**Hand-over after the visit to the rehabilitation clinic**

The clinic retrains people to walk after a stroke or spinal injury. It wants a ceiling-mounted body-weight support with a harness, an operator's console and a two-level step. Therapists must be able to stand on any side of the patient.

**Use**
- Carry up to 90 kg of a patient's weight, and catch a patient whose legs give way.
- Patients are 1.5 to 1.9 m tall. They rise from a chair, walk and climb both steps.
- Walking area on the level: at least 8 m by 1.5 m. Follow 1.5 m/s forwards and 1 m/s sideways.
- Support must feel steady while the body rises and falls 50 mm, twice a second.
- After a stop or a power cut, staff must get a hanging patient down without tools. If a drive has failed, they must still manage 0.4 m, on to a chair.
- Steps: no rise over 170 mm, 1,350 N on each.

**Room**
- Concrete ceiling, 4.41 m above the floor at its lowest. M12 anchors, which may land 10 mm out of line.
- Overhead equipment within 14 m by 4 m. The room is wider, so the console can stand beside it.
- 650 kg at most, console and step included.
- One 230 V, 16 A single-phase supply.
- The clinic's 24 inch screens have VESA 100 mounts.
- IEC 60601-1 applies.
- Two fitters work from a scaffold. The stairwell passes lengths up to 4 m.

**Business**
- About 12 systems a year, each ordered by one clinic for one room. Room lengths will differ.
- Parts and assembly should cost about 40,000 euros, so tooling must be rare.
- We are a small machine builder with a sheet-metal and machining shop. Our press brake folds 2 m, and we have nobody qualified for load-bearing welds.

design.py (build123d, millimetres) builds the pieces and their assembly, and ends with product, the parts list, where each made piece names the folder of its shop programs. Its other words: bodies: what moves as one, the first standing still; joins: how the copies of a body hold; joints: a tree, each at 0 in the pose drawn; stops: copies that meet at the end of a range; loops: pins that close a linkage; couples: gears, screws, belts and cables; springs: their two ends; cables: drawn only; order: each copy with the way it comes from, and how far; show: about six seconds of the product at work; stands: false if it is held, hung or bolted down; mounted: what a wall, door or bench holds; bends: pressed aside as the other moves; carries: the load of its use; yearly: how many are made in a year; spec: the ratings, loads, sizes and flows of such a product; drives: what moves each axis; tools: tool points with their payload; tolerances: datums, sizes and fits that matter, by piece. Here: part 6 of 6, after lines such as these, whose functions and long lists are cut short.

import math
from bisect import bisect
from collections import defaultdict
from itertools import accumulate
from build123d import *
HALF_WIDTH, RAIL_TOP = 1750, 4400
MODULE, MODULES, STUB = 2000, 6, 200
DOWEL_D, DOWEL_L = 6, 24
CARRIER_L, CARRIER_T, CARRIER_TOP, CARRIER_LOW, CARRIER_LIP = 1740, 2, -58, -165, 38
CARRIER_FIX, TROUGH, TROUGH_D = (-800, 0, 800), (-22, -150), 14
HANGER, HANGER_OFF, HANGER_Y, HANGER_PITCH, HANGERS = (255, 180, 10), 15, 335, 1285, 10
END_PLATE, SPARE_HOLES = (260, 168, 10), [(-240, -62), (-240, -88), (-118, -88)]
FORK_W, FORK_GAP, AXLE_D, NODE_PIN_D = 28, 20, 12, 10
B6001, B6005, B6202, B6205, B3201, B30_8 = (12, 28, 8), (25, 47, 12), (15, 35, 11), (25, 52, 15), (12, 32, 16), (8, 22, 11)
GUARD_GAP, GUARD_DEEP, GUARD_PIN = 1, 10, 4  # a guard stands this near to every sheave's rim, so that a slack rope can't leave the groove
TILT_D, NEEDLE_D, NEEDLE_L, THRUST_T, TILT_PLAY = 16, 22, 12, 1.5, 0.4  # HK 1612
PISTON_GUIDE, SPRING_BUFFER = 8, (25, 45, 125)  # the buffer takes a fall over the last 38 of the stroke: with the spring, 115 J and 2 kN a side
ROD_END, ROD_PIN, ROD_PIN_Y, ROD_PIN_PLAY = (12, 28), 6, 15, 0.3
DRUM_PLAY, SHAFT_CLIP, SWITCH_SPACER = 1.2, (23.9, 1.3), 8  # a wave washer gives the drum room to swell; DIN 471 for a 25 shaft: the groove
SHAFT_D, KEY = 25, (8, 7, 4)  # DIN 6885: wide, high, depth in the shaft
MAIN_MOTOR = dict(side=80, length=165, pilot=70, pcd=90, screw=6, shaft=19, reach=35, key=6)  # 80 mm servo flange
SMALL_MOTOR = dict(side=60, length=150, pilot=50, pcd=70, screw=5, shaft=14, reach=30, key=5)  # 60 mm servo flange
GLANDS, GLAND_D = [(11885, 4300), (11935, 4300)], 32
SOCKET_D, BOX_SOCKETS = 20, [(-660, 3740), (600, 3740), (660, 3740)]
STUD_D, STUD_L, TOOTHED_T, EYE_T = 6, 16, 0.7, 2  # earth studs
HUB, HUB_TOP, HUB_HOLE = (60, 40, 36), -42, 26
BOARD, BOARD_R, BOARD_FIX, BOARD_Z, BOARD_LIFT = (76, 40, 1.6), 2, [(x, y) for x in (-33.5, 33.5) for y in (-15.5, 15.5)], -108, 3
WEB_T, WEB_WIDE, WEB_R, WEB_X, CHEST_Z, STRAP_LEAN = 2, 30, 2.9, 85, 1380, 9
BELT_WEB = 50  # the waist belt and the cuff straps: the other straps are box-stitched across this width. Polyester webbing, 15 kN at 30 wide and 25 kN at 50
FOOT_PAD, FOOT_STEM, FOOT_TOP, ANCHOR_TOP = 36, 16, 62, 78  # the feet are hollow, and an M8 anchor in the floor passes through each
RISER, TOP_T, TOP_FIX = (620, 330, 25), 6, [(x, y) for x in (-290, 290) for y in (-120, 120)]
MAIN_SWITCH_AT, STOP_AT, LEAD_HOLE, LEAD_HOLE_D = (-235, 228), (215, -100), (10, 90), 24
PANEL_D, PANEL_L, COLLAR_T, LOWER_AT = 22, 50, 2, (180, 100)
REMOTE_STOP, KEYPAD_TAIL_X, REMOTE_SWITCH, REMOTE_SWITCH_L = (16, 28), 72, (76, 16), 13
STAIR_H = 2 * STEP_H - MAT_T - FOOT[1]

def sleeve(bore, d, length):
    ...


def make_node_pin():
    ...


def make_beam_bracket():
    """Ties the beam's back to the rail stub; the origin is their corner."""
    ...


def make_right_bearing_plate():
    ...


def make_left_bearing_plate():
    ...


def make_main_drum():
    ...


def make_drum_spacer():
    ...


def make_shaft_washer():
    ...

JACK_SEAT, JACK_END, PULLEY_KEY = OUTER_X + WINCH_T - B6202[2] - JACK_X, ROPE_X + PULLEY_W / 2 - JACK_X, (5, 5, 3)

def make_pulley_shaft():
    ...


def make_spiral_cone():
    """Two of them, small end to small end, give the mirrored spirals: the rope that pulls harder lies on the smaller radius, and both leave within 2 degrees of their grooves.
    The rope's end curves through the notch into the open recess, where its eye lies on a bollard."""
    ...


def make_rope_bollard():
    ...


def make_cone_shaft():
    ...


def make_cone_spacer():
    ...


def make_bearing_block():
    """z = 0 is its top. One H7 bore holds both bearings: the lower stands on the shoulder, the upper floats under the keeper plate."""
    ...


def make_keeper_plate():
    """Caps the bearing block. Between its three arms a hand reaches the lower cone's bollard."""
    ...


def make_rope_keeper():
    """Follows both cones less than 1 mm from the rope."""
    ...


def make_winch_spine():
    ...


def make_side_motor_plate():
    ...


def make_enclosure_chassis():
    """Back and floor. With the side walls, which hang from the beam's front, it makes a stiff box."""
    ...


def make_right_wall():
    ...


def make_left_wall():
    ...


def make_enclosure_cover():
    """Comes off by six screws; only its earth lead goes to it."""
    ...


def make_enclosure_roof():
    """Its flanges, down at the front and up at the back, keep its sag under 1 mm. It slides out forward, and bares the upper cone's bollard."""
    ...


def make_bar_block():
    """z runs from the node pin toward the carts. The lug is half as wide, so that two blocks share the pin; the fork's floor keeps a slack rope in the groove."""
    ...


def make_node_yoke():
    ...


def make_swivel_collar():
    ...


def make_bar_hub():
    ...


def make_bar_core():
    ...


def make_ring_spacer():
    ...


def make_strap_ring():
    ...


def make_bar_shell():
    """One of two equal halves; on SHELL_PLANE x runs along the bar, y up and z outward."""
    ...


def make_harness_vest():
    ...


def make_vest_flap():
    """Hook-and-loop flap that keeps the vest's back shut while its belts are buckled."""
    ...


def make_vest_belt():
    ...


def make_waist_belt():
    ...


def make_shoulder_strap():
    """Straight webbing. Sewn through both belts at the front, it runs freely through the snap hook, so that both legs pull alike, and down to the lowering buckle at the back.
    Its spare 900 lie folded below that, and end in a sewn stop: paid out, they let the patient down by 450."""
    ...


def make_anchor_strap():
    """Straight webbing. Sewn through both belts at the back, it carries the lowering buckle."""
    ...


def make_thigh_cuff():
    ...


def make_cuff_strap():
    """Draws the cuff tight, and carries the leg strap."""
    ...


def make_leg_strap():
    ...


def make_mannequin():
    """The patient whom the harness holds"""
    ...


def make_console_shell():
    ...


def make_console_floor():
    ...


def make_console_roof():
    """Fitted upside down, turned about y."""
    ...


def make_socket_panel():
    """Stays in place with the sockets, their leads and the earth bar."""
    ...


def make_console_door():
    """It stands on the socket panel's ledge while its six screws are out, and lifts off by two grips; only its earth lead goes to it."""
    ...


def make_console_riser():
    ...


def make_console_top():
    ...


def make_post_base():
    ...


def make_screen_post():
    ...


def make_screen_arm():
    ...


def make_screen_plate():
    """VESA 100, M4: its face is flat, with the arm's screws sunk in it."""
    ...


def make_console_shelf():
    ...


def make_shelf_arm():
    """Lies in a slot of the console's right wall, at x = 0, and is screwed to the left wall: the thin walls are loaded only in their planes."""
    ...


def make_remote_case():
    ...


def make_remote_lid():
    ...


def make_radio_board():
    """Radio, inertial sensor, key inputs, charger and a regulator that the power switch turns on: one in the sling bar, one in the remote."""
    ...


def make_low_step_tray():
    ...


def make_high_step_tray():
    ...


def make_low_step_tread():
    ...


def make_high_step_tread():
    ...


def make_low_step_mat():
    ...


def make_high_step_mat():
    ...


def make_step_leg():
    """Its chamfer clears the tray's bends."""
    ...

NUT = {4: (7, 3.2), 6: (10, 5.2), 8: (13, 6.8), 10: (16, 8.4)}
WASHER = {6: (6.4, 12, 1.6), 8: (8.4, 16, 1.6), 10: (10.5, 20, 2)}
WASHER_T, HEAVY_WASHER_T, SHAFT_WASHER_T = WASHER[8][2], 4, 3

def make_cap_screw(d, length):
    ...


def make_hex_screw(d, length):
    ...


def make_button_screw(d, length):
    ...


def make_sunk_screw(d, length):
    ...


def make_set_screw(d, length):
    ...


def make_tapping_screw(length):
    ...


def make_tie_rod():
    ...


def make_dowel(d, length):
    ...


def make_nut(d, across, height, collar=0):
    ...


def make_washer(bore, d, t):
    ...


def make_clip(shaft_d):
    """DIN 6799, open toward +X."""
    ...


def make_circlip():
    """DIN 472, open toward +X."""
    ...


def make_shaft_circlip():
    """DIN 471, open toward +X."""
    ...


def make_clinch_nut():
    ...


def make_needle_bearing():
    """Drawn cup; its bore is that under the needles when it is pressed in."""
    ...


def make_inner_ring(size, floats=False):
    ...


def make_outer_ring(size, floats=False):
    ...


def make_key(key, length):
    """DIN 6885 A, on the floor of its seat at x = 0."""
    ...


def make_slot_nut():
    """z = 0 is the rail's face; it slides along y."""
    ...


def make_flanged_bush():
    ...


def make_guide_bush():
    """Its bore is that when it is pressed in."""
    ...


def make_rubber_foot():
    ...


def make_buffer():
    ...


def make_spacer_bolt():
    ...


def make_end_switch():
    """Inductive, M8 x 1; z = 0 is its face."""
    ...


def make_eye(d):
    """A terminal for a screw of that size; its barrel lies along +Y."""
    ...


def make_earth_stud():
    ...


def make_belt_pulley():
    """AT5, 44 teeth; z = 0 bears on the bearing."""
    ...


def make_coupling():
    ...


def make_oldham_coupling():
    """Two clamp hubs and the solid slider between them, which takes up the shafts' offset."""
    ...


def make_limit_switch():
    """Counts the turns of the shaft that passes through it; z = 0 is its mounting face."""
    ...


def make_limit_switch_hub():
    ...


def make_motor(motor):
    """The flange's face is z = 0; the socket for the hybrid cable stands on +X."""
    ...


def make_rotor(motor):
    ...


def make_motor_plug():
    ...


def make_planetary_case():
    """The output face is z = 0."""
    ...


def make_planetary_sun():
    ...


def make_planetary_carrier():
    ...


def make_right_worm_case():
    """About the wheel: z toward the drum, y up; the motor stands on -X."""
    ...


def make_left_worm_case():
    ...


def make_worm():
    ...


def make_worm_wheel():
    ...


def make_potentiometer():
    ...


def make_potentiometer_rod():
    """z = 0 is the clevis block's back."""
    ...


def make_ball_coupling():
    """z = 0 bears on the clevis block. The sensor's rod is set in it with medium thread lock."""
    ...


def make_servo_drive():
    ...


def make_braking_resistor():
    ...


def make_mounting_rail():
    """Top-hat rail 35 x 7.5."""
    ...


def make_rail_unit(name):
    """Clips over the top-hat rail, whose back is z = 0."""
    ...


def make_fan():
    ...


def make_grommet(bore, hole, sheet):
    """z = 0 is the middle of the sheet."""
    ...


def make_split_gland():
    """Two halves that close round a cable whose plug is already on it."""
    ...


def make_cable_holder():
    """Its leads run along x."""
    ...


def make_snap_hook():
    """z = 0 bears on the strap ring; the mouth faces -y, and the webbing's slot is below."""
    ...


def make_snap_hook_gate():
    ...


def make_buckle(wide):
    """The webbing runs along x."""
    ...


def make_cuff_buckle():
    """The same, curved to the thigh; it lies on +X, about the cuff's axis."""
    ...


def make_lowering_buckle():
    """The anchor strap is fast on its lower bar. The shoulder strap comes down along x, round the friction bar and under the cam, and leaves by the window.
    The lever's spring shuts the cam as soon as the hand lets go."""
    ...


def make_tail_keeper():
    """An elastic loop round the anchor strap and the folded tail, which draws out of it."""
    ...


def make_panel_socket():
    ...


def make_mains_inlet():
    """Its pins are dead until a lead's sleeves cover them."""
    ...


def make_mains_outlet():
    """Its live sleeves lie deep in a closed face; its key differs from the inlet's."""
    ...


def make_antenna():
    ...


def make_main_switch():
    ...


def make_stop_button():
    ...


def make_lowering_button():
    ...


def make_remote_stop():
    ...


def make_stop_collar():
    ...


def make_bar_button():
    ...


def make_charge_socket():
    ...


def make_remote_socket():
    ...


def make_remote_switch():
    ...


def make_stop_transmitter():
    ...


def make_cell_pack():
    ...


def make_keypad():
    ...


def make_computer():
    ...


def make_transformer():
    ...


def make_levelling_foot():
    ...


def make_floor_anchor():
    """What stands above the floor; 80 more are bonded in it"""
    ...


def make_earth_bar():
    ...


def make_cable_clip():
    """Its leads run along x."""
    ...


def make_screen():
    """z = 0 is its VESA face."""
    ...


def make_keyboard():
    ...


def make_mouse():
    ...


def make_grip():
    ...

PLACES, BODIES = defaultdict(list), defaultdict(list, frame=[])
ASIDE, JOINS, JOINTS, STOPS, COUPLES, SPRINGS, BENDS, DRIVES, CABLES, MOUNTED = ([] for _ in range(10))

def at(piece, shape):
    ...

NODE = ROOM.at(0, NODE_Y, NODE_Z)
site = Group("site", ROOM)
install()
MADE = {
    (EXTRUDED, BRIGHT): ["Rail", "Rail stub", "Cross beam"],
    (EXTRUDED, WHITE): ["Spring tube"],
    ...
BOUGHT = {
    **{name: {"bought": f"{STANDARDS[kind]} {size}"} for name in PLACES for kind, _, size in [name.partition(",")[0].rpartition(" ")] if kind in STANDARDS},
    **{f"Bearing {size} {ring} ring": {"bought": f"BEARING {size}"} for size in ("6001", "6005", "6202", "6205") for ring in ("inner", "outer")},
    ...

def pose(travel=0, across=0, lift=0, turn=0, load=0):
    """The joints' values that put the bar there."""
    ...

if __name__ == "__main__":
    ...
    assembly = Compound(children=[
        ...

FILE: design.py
        *at("Shaft washer", make_shaft_washer()),  # Shaft washer
        *at("Main drum", make_main_drum()),  # Main drum
        *at("Drum spacer", make_drum_spacer()),  # Drum spacer
        *at("Pulley shaft", make_pulley_shaft()),  # Pulley shaft
        *at("Right bearing plate", make_right_bearing_plate()),  # Right bearing plate
        *at("Left bearing plate", make_left_bearing_plate()),  # Left bearing plate
        *at("Beam bracket", make_beam_bracket()),  # Beam bracket
        *at("Cone shaft", make_cone_shaft()),  # Cone shaft
        *at("Cone spacer", make_cone_spacer()),  # Cone spacer
        *at("Bearing block", make_bearing_block()),  # Bearing block
        *at("Keeper plate", make_keeper_plate()),  # Keeper plate
        *at("Spiral cone", make_spiral_cone()),  # Spiral cone
        *at("Rope bollard", make_rope_bollard()),  # Rope bollard
        *at("Rope keeper", make_rope_keeper()),  # Rope keeper
        *at("Side motor plate", make_side_motor_plate()),  # Side motor plate
        *at("Winch spine", make_winch_spine()),  # Winch spine
        *at("Enclosure chassis", make_enclosure_chassis()),  # Enclosure chassis
        *at("Right wall", make_right_wall()),  # Right wall
        *at("Left wall", make_left_wall()),  # Left wall
        *at("Enclosure cover", make_enclosure_cover()),  # Enclosure cover
        *at("Enclosure roof", make_enclosure_roof()),  # Enclosure roof
        *at("Node yoke", make_node_yoke()),  # Node yoke
        *at("Bar block", make_bar_block()),  # Bar block
        *at("Node pin", make_node_pin()),  # Node pin
        *at("Swivel collar", make_swivel_collar()),  # Swivel collar
        *at("Bar hub", make_bar_hub()),  # Bar hub
        *at("Bar core", make_bar_core()),  # Bar core
        *at("Radio board", make_radio_board()),  # Radio board
        *at("Ring spacer", make_ring_spacer()),  # Ring spacer
        *at("Strap ring", make_strap_ring()),  # Strap ring
        *at("Bar shell", make_bar_shell()),  # Bar shell
        *at("Harness vest", make_harness_vest()),  # Harness vest
        *at("Vest flap", make_vest_flap()),  # Vest flap

        *at("Vest belt", make_vest_belt()),  # Vest belt
        *at("Waist belt", make_waist_belt()),  # Waist belt
        *at("Shoulder strap", make_shoulder_strap()),  # Shoulder strap
        *at("Anchor strap", make_anchor_strap()),  # Anchor strap
        *at("Thigh cuff", make_thigh_cuff()),  # Thigh cuff
        *at("Cuff strap", make_cuff_strap()),  # Cuff strap
        *at("Leg strap", make_leg_strap()),  # Leg strap
        *at("Console floor", make_console_floor()),  # Console floor
        *at("Console roof", make_console_roof()),  # Console roof
        *at("Console shell", make_console_shell()),  # Console shell
        *at("Shelf arm", make_shelf_arm()),  # Shelf arm
        *at("Console shelf", make_console_shelf()),  # Console shelf
        *at("Console riser", make_console_riser()),  # Console riser
        *at("Console top", make_console_top()),  # Console top
        *at("Post base", make_post_base()),  # Post base
        *at("Screen post", make_screen_post()),  # Screen post
        *at("Screen arm", make_screen_arm()),  # Screen arm
        *at("Screen plate", make_screen_plate()),  # Screen plate
        *at("Socket panel", make_socket_panel()),  # Socket panel
        *at("Console door", make_console_door()),  # Console door
        *at("Remote case", make_remote_case()),  # Remote case
        *at("Remote lid", make_remote_lid()),  # Remote lid
        *at("Low step tray", make_low_step_tray()),  # Low step tray
        *at("Step leg", make_step_leg()),  # Step leg
        *at("Low step tread", make_low_step_tread()),  # Low step tread
        *at("Low step mat", make_low_step_mat()),  # Low step mat
        *at("High step tray", make_high_step_tray()),  # High step tray
        *at("High step tread", make_high_step_tread()),  # High step tread
        *at("High step mat", make_high_step_mat()),  # High step mat
        *at("Slot nut", make_slot_nut()),  # Slot nut
        *at("Needle bearing", make_needle_bearing()),  # Needle bearing
        *at("Cable eye", make_eye(5)),  # Cable eye
        *at("Thrust washer", make_washer(16.2, 30, THRUST_T)),  # Thrust washer
        *at("End switch", make_end_switch()),  # End switch
        *at("Spacer bolt", make_spacer_bolt()),  # Spacer bolt
        *at("Buffer", make_buffer()),  # Buffer
        *at("Carrier grommet", make_grommet(10, TROUGH_D, CARRIER_T)),  # Carrier grommet
        *at("Potentiometer", make_potentiometer()),  # Potentiometer
        *at("Potentiometer rod", make_potentiometer_rod()),  # Potentiometer rod
        *at("Ball coupling", make_ball_coupling()),  # Ball coupling
        *at("Flanged bush", make_flanged_bush()),  # Flanged bush
        *at("Guide bush", make_guide_bush()),  # Guide bush
        *at("Spring buffer", sleeve(*SPRING_BUFFER)),  # Spring buffer
        *at("Tie rod", make_tie_rod()),  # Tie rod
        *at("Earth lug", make_eye(6)),  # Earth lug
        *at("Cable holder", make_cable_holder()),  # Cable holder
        *at("Right worm gearbox", make_right_worm_case()),  # Right worm gearbox
        *at("Worm wheel", make_worm_wheel()),  # Worm wheel
        *at("Worm", make_worm()),  # Worm
        *at("Main motor", make_motor(MAIN_MOTOR)),  # Main motor
        *at("Main motor rotor", make_rotor(MAIN_MOTOR)),  # Main motor rotor
        *at("Motor plug", make_motor_plug()),  # Motor plug
        *at("Planetary 5 to 1 case", make_planetary_case()),  # Planetary 5 to 1 case
        *at("Planetary 5 to 1 sun", make_planetary_sun()),  # Planetary 5 to 1 sun
        *at("Planetary 5 to 1 carrier", make_planetary_carrier()),  # Planetary 5 to 1 carrier
        *at("Small motor", make_motor(SMALL_MOTOR)),  # Small motor
        *at("Small motor rotor", make_rotor(SMALL_MOTOR)),  # Small motor rotor
        *at("Coupling", make_coupling()),  # Coupling
        *at("Oldham coupling", make_oldham_coupling()),  # Oldham coupling
        *at("Limit switch", make_limit_switch()),  # Limit switch
        *at("Limit switch hub", make_limit_switch_hub()),  # Limit switch hub
        *at("Wave washer 25", make_washer(25.2, 32, DRUM_PLAY)),  # Wave washer 25
        *at("Switch spacer", make_washer(5.3, 10, SWITCH_SPACER)),  # Switch spacer
        *at("Belt pulley", make_belt_pulley()),  # Belt pulley
        *at("Left worm gearbox", make_left_worm_case()),  # Left worm gearbox
        *at("Planetary 10 to 1 case", make_planetary_case()),  # Planetary 10 to 1 case
        *at("Planetary 10 to 1 sun", make_planetary_sun()),  # Planetary 10 to 1 sun
        *at("Planetary 10 to 1 carrier", make_planetary_carrier()),  # Planetary 10 to 1 carrier
        *at("Earth stud", make_earth_stud()),  # Earth stud
        *at("Servo drive", make_servo_drive()),  # Servo drive
        *at("Braking resistor", make_braking_resistor()),  # Braking resistor
        *at("Mounting rail", make_mounting_rail()),  # Mounting rail
        *at("Mains terminals", make_rail_unit("Mains terminals")),  # Mains terminals
        *at("Circuit breaker", make_rail_unit("Circuit breaker")),  # Circuit breaker
        *at("Mains filter", make_rail_unit("Mains filter")),  # Mains filter
        *at("Contactor", make_rail_unit("Contactor")),  # Contactor
        *at("Power supply", make_rail_unit("Power supply")),  # Power supply
        *at("Battery unit", make_rail_unit("Battery unit")),  # Battery unit
        *at("Lowering contactor", make_rail_unit("Lowering contactor")),  # Lowering contactor
        *at("Lowering converter", make_rail_unit("Lowering converter")),  # Lowering converter
        *at("Safety relay", make_rail_unit("Safety relay")),  # Safety relay
        *at("Controller", make_rail_unit("Controller")),  # Controller
        *at("Input terminals", make_rail_unit("Input terminals")),  # Input terminals
        *at("Radio receiver", make_rail_unit("Radio receiver")),  # Radio receiver
        *at("Fan", make_fan()),  # Fan
        *at("Mains inlet", make_mains_inlet()),  # Mains inlet
        *at("Mains outlet", make_mains_outlet()),  # Mains outlet
        *at("Signal socket", make_panel_socket()),  # Signal socket
        *at("Radio antenna", make_antenna()),  # Radio antenna
        *at("Split gland", make_split_gland()),  # Split gland
        *at("Cell pack", make_cell_pack()),  # Cell pack
        *at("Board spacer", make_washer(3.2, 6, BOARD_LIFT)),  # Board spacer
        *at("Bar button", make_bar_button()),  # Bar button
        *at("Charge socket", make_charge_socket()),  # Charge socket
        *at("Snap hook", make_snap_hook()),  # Snap hook
        *at("Snap hook gate", make_snap_hook_gate()),  # Snap hook gate
        *at("Buckle", make_buckle(WEB_WIDE)),  # Buckle
        *at("Waist buckle", make_buckle(BELT_WEB)),  # Waist buckle
        *at("Lowering buckle", make_lowering_buckle()),  # Lowering buckle
        *at("Tail keeper", make_tail_keeper()),  # Tail keeper
        *at("Cuff buckle", make_cuff_buckle()),  # Cuff buckle
        *at("Mannequin", make_mannequin()),  # Mannequin
        *at("Levelling foot", make_levelling_foot()),  # Levelling foot
        *at("Floor anchor", make_floor_anchor()),  # Floor anchor
        *at("Earth bar", make_earth_bar()),  # Earth bar
        *at("Cable clip", make_cable_clip()),  # Cable clip
        *at("Computer", make_computer()),  # Computer
        *at("Transformer", make_transformer()),  # Transformer
        *at("Main switch", make_main_switch()),  # Main switch
        *at("Desk grommet", make_grommet(9, LEAD_HOLE_D, TOP_T)),  # Desk grommet
        *at("Stop collar", make_stop_collar()),  # Stop collar
        *at("Stop button", make_stop_button()),  # Stop button
        *at("Lowering button", make_lowering_button()),  # Lowering button
        *at("Remote stop", make_remote_stop()),  # Remote stop
        *at("Screen", make_screen()),  # Screen
        *at("Remote socket", make_remote_socket()),  # Remote socket
        *at("Remote switch", make_remote_switch()),  # Remote switch
        *at("Stop transmitter", make_stop_transmitter()),  # Stop transmitter
        *at("Keypad", make_keypad()),  # Keypad
        *at("Keyboard", make_keyboard()),  # Keyboard
        *at("Mouse", make_mouse()),  # Mouse
        *at("Step grip", make_grip()),  # Step grip
        *at("Door grip", make_grip()),  # Door grip
        *at("Rubber foot", make_rubber_foot()),  # Rubber foot
        *at("Bearing 30/8 inner ring", make_inner_ring(B30_8, True)),  # Bearing 30/8 inner ring
        *at("Bearing 30/8 outer ring", make_outer_ring(B30_8, True)),  # Bearing 30/8 outer ring
        *at("Bearing 3201 inner ring", make_inner_ring(B3201, True)),  # Bearing 3201 inner ring
        *at("Bearing 3201 outer ring", make_outer_ring(B3201, True)),  # Bearing 3201 outer ring
        *at("Bearing 6001 inner ring", make_inner_ring(B6001)),  # Bearing 6001 inner ring
        *at("Bearing 6001 outer ring", make_outer_ring(B6001)),  # Bearing 6001 outer ring
        *at("Bearing 6005 inner ring", make_inner_ring(B6005, True)),  # Bearing 6005 inner ring
        *at("Bearing 6005 outer ring", make_outer_ring(B6005, True)),  # Bearing 6005 outer ring
        *at("Bearing 6202 inner ring", make_inner_ring(B6202)),  # Bearing 6202 inner ring
        *at("Bearing 6202 outer ring", make_outer_ring(B6202)),  # Bearing 6202 outer ring
        *at("Bearing 6205 inner ring", make_inner_ring(B6205, True)),  # Bearing 6205 inner ring
        *at("Bearing 6205 outer ring", make_outer_ring(B6205, True)),  # Bearing 6205 outer ring
        *at("Button screw M3x8", make_button_screw(3, 8)),  # Button screw M3x8
        *at("Button screw M4x8", make_button_screw(4, 8)),  # Button screw M4x8
        *at("Button screw M4x10", make_button_screw(4, 10)),  # Button screw M4x10
        *at("Button screw M4x12", make_button_screw(4, 12)),  # Button screw M4x12
        *at("Button screw M4x35", make_button_screw(4, 35)),  # Button screw M4x35
        *at("Button screw M5x10", make_button_screw(5, 10)),  # Button screw M5x10
        *at("Button screw M5x12, thread lock", make_button_screw(5, 12)),  # Button screw M5x12, thread lock
        *at("Button screw M6x10", make_button_screw(6, 10)),  # Button screw M6x10
        *at("Button screw M6x12, thread lock", make_button_screw(6, 12)),  # Button screw M6x12, thread lock
        *at("Button screw M6x16, thread lock", make_button_screw(6, 16)),  # Button screw M6x16, thread lock
        *at("Button screw M6x25", make_button_screw(6, 25)),  # Button screw M6x25
        *at("Button screw M6x25, thread lock", make_button_screw(6, 25)),  # Button screw M6x25, thread lock
        *at("Button screw M8x20", make_button_screw(8, 20)),  # Button screw M8x20
        *at("Button screw M8x25", make_button_screw(8, 25)),  # Button screw M8x25
        *at("Button screw M8x55, thread lock", make_button_screw(8, 55)),  # Button screw M8x55, thread lock
        *at("Cap screw M5x16, thread lock", make_cap_screw(5, 16)),  # Cap screw M5x16, thread lock
        *at("Cap screw M5x20, thread lock", make_cap_screw(5, 20)),  # Cap screw M5x20, thread lock
        *at("Cap screw M5x25, thread lock", make_cap_screw(5, 25)),  # Cap screw M5x25, thread lock
        *at("Cap screw M5x40, thread lock", make_cap_screw(5, 40)),  # Cap screw M5x40, thread lock
        *at("Cap screw M5x50", make_cap_screw(5, 50)),  # Cap screw M5x50
        *at("Cap screw M5x60, thread lock", make_cap_screw(5, 60)),  # Cap screw M5x60, thread lock
        *at("Cap screw M6x20, thread lock", make_cap_screw(6, 20)),  # Cap screw M6x20, thread lock
        *at("Cap screw M6x45", make_cap_screw(6, 45)),  # Cap screw M6x45
        *at("Cap screw M8x20", make_cap_screw(8, 20)),  # Cap screw M8x20
        *at("Cap screw M8x20, thread lock", make_cap_screw(8, 20)),  # Cap screw M8x20, thread lock
        *at("Cap screw M8x30", make_cap_screw(8, 30)),  # Cap screw M8x30
        *at("Cap screw M8x30, thread lock", make_cap_screw(8, 30)),  # Cap screw M8x30, thread lock
        *at("Cap screw M8x45", make_cap_screw(8, 45)),  # Cap screw M8x45
        *at("Cap screw M8x50", make_cap_screw(8, 50)),  # Cap screw M8x50
        *at("Cap screw M8x90", make_cap_screw(8, 90)),  # Cap screw M8x90
        *at("Cap screw M8x100", make_cap_screw(8, 100)),  # Cap screw M8x100
        *at("Cap screw M10x35, thread lock", make_cap_screw(10, 35)),  # Cap screw M10x35, thread lock
        *at("Cap screw M10x40", make_cap_screw(10, 40)),  # Cap screw M10x40
        *at("Cap screw M12x45", make_cap_screw(12, 45)),  # Cap screw M12x45
        *at("Circlip 22", make_circlip()),  # Circlip 22
        *at("Circlip 25", make_shaft_circlip()),  # Circlip 25
        *at("Clinch nut M4", make_clinch_nut()),  # Clinch nut M4
        *at("Clip 8", make_clip(NODE_PIN_D)),  # Clip 8
        *at("Clip 9", make_clip(AXLE_D)),  # Clip 9
        *at("Clip 12", make_clip(TILT_D)),  # Clip 12
        *at("Dowel 4x28", make_dowel(GUARD_PIN, FORK_W)),  # Dowel 4x28
        *at("Dowel 6x20", make_dowel(ROD_PIN, FORK_GAP)),  # Dowel 6x20
        *at("Dowel 6x24", make_dowel(DOWEL_D, DOWEL_L)),  # Dowel 6x24
        *at("Heavy washer M8", make_washer(8.4, 21, HEAVY_WASHER_T)),  # Heavy washer M8
        *at("Hex screw M6x100", make_hex_screw(6, 100)),  # Hex screw M6x100
        *at("Key 5x5x20", make_key(PULLEY_KEY, 20)),  # Key 5x5x20
        *at("Key 8x7x50", make_key(KEY, 50)),  # Key 8x7x50
        *at("Key 8x7x100", make_key(KEY, 100)),  # Key 8x7x100
        *at("Lock nut M4", make_nut(4, *NUT[4], 1.8)),  # Lock nut M4
        *at("Lock nut M6", make_nut(6, *NUT[6], 1.8)),  # Lock nut M6
        *at("Lock nut M8", make_nut(8, *NUT[8], 2.4)),  # Lock nut M8
        *at("Lock nut M10", make_nut(10, *NUT[10], 3)),  # Lock nut M10
        *at("Nut M6", make_nut(6, *NUT[6])),  # Nut M6
        *at("Nut M8", make_nut(8, *NUT[8])),  # Nut M8
        *at("Panel nut M16", make_nut(REMOTE_STOP[0], 19, 6)),  # Panel nut M16
        *at("Panel nut M20", make_nut(SOCKET_D, 26, 6)),  # Panel nut M20
        *at("Panel nut M22", make_nut(PANEL_D, 28, 6)),  # Panel nut M22
        *at("Panel nut M32", make_nut(GLAND_D, 39, 6)),  # Panel nut M32
        *at("Set screw M5x6", make_set_screw(5, 6)),  # Set screw M5x6
        *at("Set screw M8x10", make_set_screw(8, 10)),  # Set screw M8x10
        *at("Sunk screw M3x8", make_sunk_screw(3, 8)),  # Sunk screw M3x8
        *at("Sunk screw M6x25, thread lock", make_sunk_screw(6, 25)),  # Sunk screw M6x25, thread lock
        *at("Sunk screw M6x45", make_sunk_screw(6, 45)),  # Sunk screw M6x45
        *at("Sunk screw M8x30", make_sunk_screw(8, 30)),  # Sunk screw M8x30
        *at("Tapping screw 2.9x9.5", make_tapping_screw(9.5)),  # Tapping screw 2.9x9.5
        *at("Tapping screw 2.9x13", make_tapping_screw(13)),  # Tapping screw 2.9x13
        *at("Thin nut M8x1", make_nut(8, 13, 4)),  # Thin nut M8x1
        *at("Thin nut M16", make_nut(FOOT_STEM, 24, 8)),  # Thin nut M16
        *at("Toothed lock washer M6", make_washer(6.4, 11, TOOTHED_T)),  # Toothed lock washer M6
        *at("Washer M8", make_washer(*WASHER[8])),  # Washer M8
        *at("Washer M10", make_washer(*WASHER[10])),  # Washer M10
        *at("Wide washer M6", make_washer(6.4, 18, WASHER_T)),  # Wide washer M6
    ])

product = {
    "name": "Ceiling-mounted gait rehabilitation robot",
    "yearly": 12,
    "pieces": {**{name: {"folder": name.lower().replace(" ", "_"), "material": material, "finish": finish} for (material, finish), names in MADE.items() for name in names}, **BOUGHT},
    "bodies": dict(BODIES),
    "joins": JOINS,
    "joints": JOINTS,
    "stops": STOPS,
    "loops": [{"between": ["left block", "node"], "at": list(NODE.origin), "axis": [0, 1, 0]}],
    "couples": COUPLES,
    "springs": SPRINGS,
    "bends": BENDS,
    "drives": DRIVES,
    "tools": [{"on": "Bar hub-1", "at": list(NODE.point(0, 0, HUB_TOP - HUB[2])), "payload_kg": 90}],
    "carries": [{"on": ["Strap ring-1", "Strap ring-2"], "newtons": 883}, {"on": ["Low step mat-1"], "newtons": 1350}, {"on": ["High step mat-1"], "newtons": 1350}],
    # Mains, 230 V 16 A: console inlet, main switch, the building's duct, enclosure inlet, breaker C16 and filter; then two contactors in series and the five drives (12 A peak each) in 3 x 2.5 mm2.
    # 24 V 10 A, from the power supply behind the filter: fan and battery unit. From that, with or without mains (20 minutes): safety relay, controller, input terminals, radio receiver, contactor coils, the drives' logic, five brakes and the sensors, 6 A in all.
    # At "off" the main switch's auxiliary contact closes the battery unit's remote-off input, so that the battery stays full; it backs up only a mains failure with the switch on, and cuts off at 21 V.
    # Console, 230 V 2.6 A, from the isolating transformer: computer and screen.
    # Bar and remote, 3.7 V 3.4 Ah from their packs: 3.3 V on the radio board, 0.12 A in the mean and 0.35 A while it sends, and 0.03 A more for the remote's stop transmitter: 22 hours or more. Each has a latching power switch.
    # Switched off, they charge at 0.29 A, watched by the pack's thermistor: an eight-hour day is put back in 5 hours. The controller reads both cells' volts, and starts no session under a quarter of a charge.
    # Each motor has its own drive and one orange hybrid cable (4 x 1.5 mm2, brake pair, encoder pair); each drive's output switches its brake, and the drives' common bus (325 V) feeds the braking resistor.
    # One track of each potentiometer and four end switches reach the input terminals by the leads in the carriers. The bar's inertial sensor and the remote's eight keys reach the receiver by radio, and the controller by its data lead.
    # The safety relay's two channels run through the console's stop button (by the signal socket), the receiver's stop contacts and three limit switches: the side winch's (45 degrees past its range, with two dead turns left)
    # and each hoist's (3.75 turns in and 4 out, with 8.8 free and 5.25 dead turns left). The remote's stop has its own two-channel transmitter: the receiver opens when either break contact does, or the signal is lost for 0.1 s.
    # The relay also reads the second track of each potentiometer, and trips on overload (over 160 of stroke for 1 s; 90 kg give 145 at most), on a slack rope (under 5 while the other side carries), on a broken lead, and when the controller's watchdog stops,
    # as it does if the two tracks differ. It then drops both contactors and takes torque off all drives, and the five spring brakes hold the drums, the side winch and the trolleys.
    # Emergency lowering, after a stop or without mains: while the console's lowering button is held and no lower limit is reached, the relay feeds the lowering contactor's coil through the mirror contacts of both mains contactors, and gives the two main drives their torque.
    # The contactor puts the battery on the lowering converter, which holds the bus at 320 V through its blocking diode (100 W, 4.8 A; 9.2 A from the battery unit in all), and bids these drives pay out 750 in 38 s. Its own mirror contact bars a restart.
    # If a hoist, a drive or the battery has failed, the therapist presses the levers of the two lowering buckles on the harness' back, and lets the patient down by hand on to a chair.
    # Earth: chassis, both walls, cover, roof and beam each have a stud or screw of their own and a lead to the mains terminals. In the console one earth bar joins inlet, outlet, transformer and the studs of floor, roof, shell, socket panel and door.
    "cables": CABLES,
    "order": ASIDE + site.steps,
    "show": [{"move": pose(load=110), "seconds": 0.5}, {"move": pose(-900, 600, load=90, turn=-25), "seconds": 1.2}, {"move": pose(-1300, -600, load=120, turn=25), "seconds": 1.2},
             {"move": pose(-1500, 0, STAIR_H, load=140), "seconds": 0.8}, {"move": pose(-2000, 0, STAIR_H, load=100), "seconds": 0.6}, {"move": pose(-1500, 0, STAIR_H, 180, 120), "seconds": 0.8}, {"move": pose(3000, 0, 0, 180, 100), "seconds": 2}],
    # The side winch's dowel holes are reamed through both pieces, with the shafts set in line.
    "tolerances": {"together": [["Winch spine", "Bearing block"], ["Winch spine", "Side motor plate"]]},
    "stands": False,
    "mounted": MOUNTED,
    "spec": {"grams": 580000, "size": [None, MODULES * MODULE + STUB + END_PLATE[2], RAIL_TOP + HANGER[2]], "volts": 230, "watts": 3680, "mates": [["Screen plate-1", "VESA 100"]],
             "loads": [{"on": ring, "newtons": 1000, "way": [0, 0, -1]} for ring in ("Strap ring-1", "Strap ring-2")] + [{"on": "Console shelf-1", "newtons": 250, "way": [0, 0, -1]}]},
}
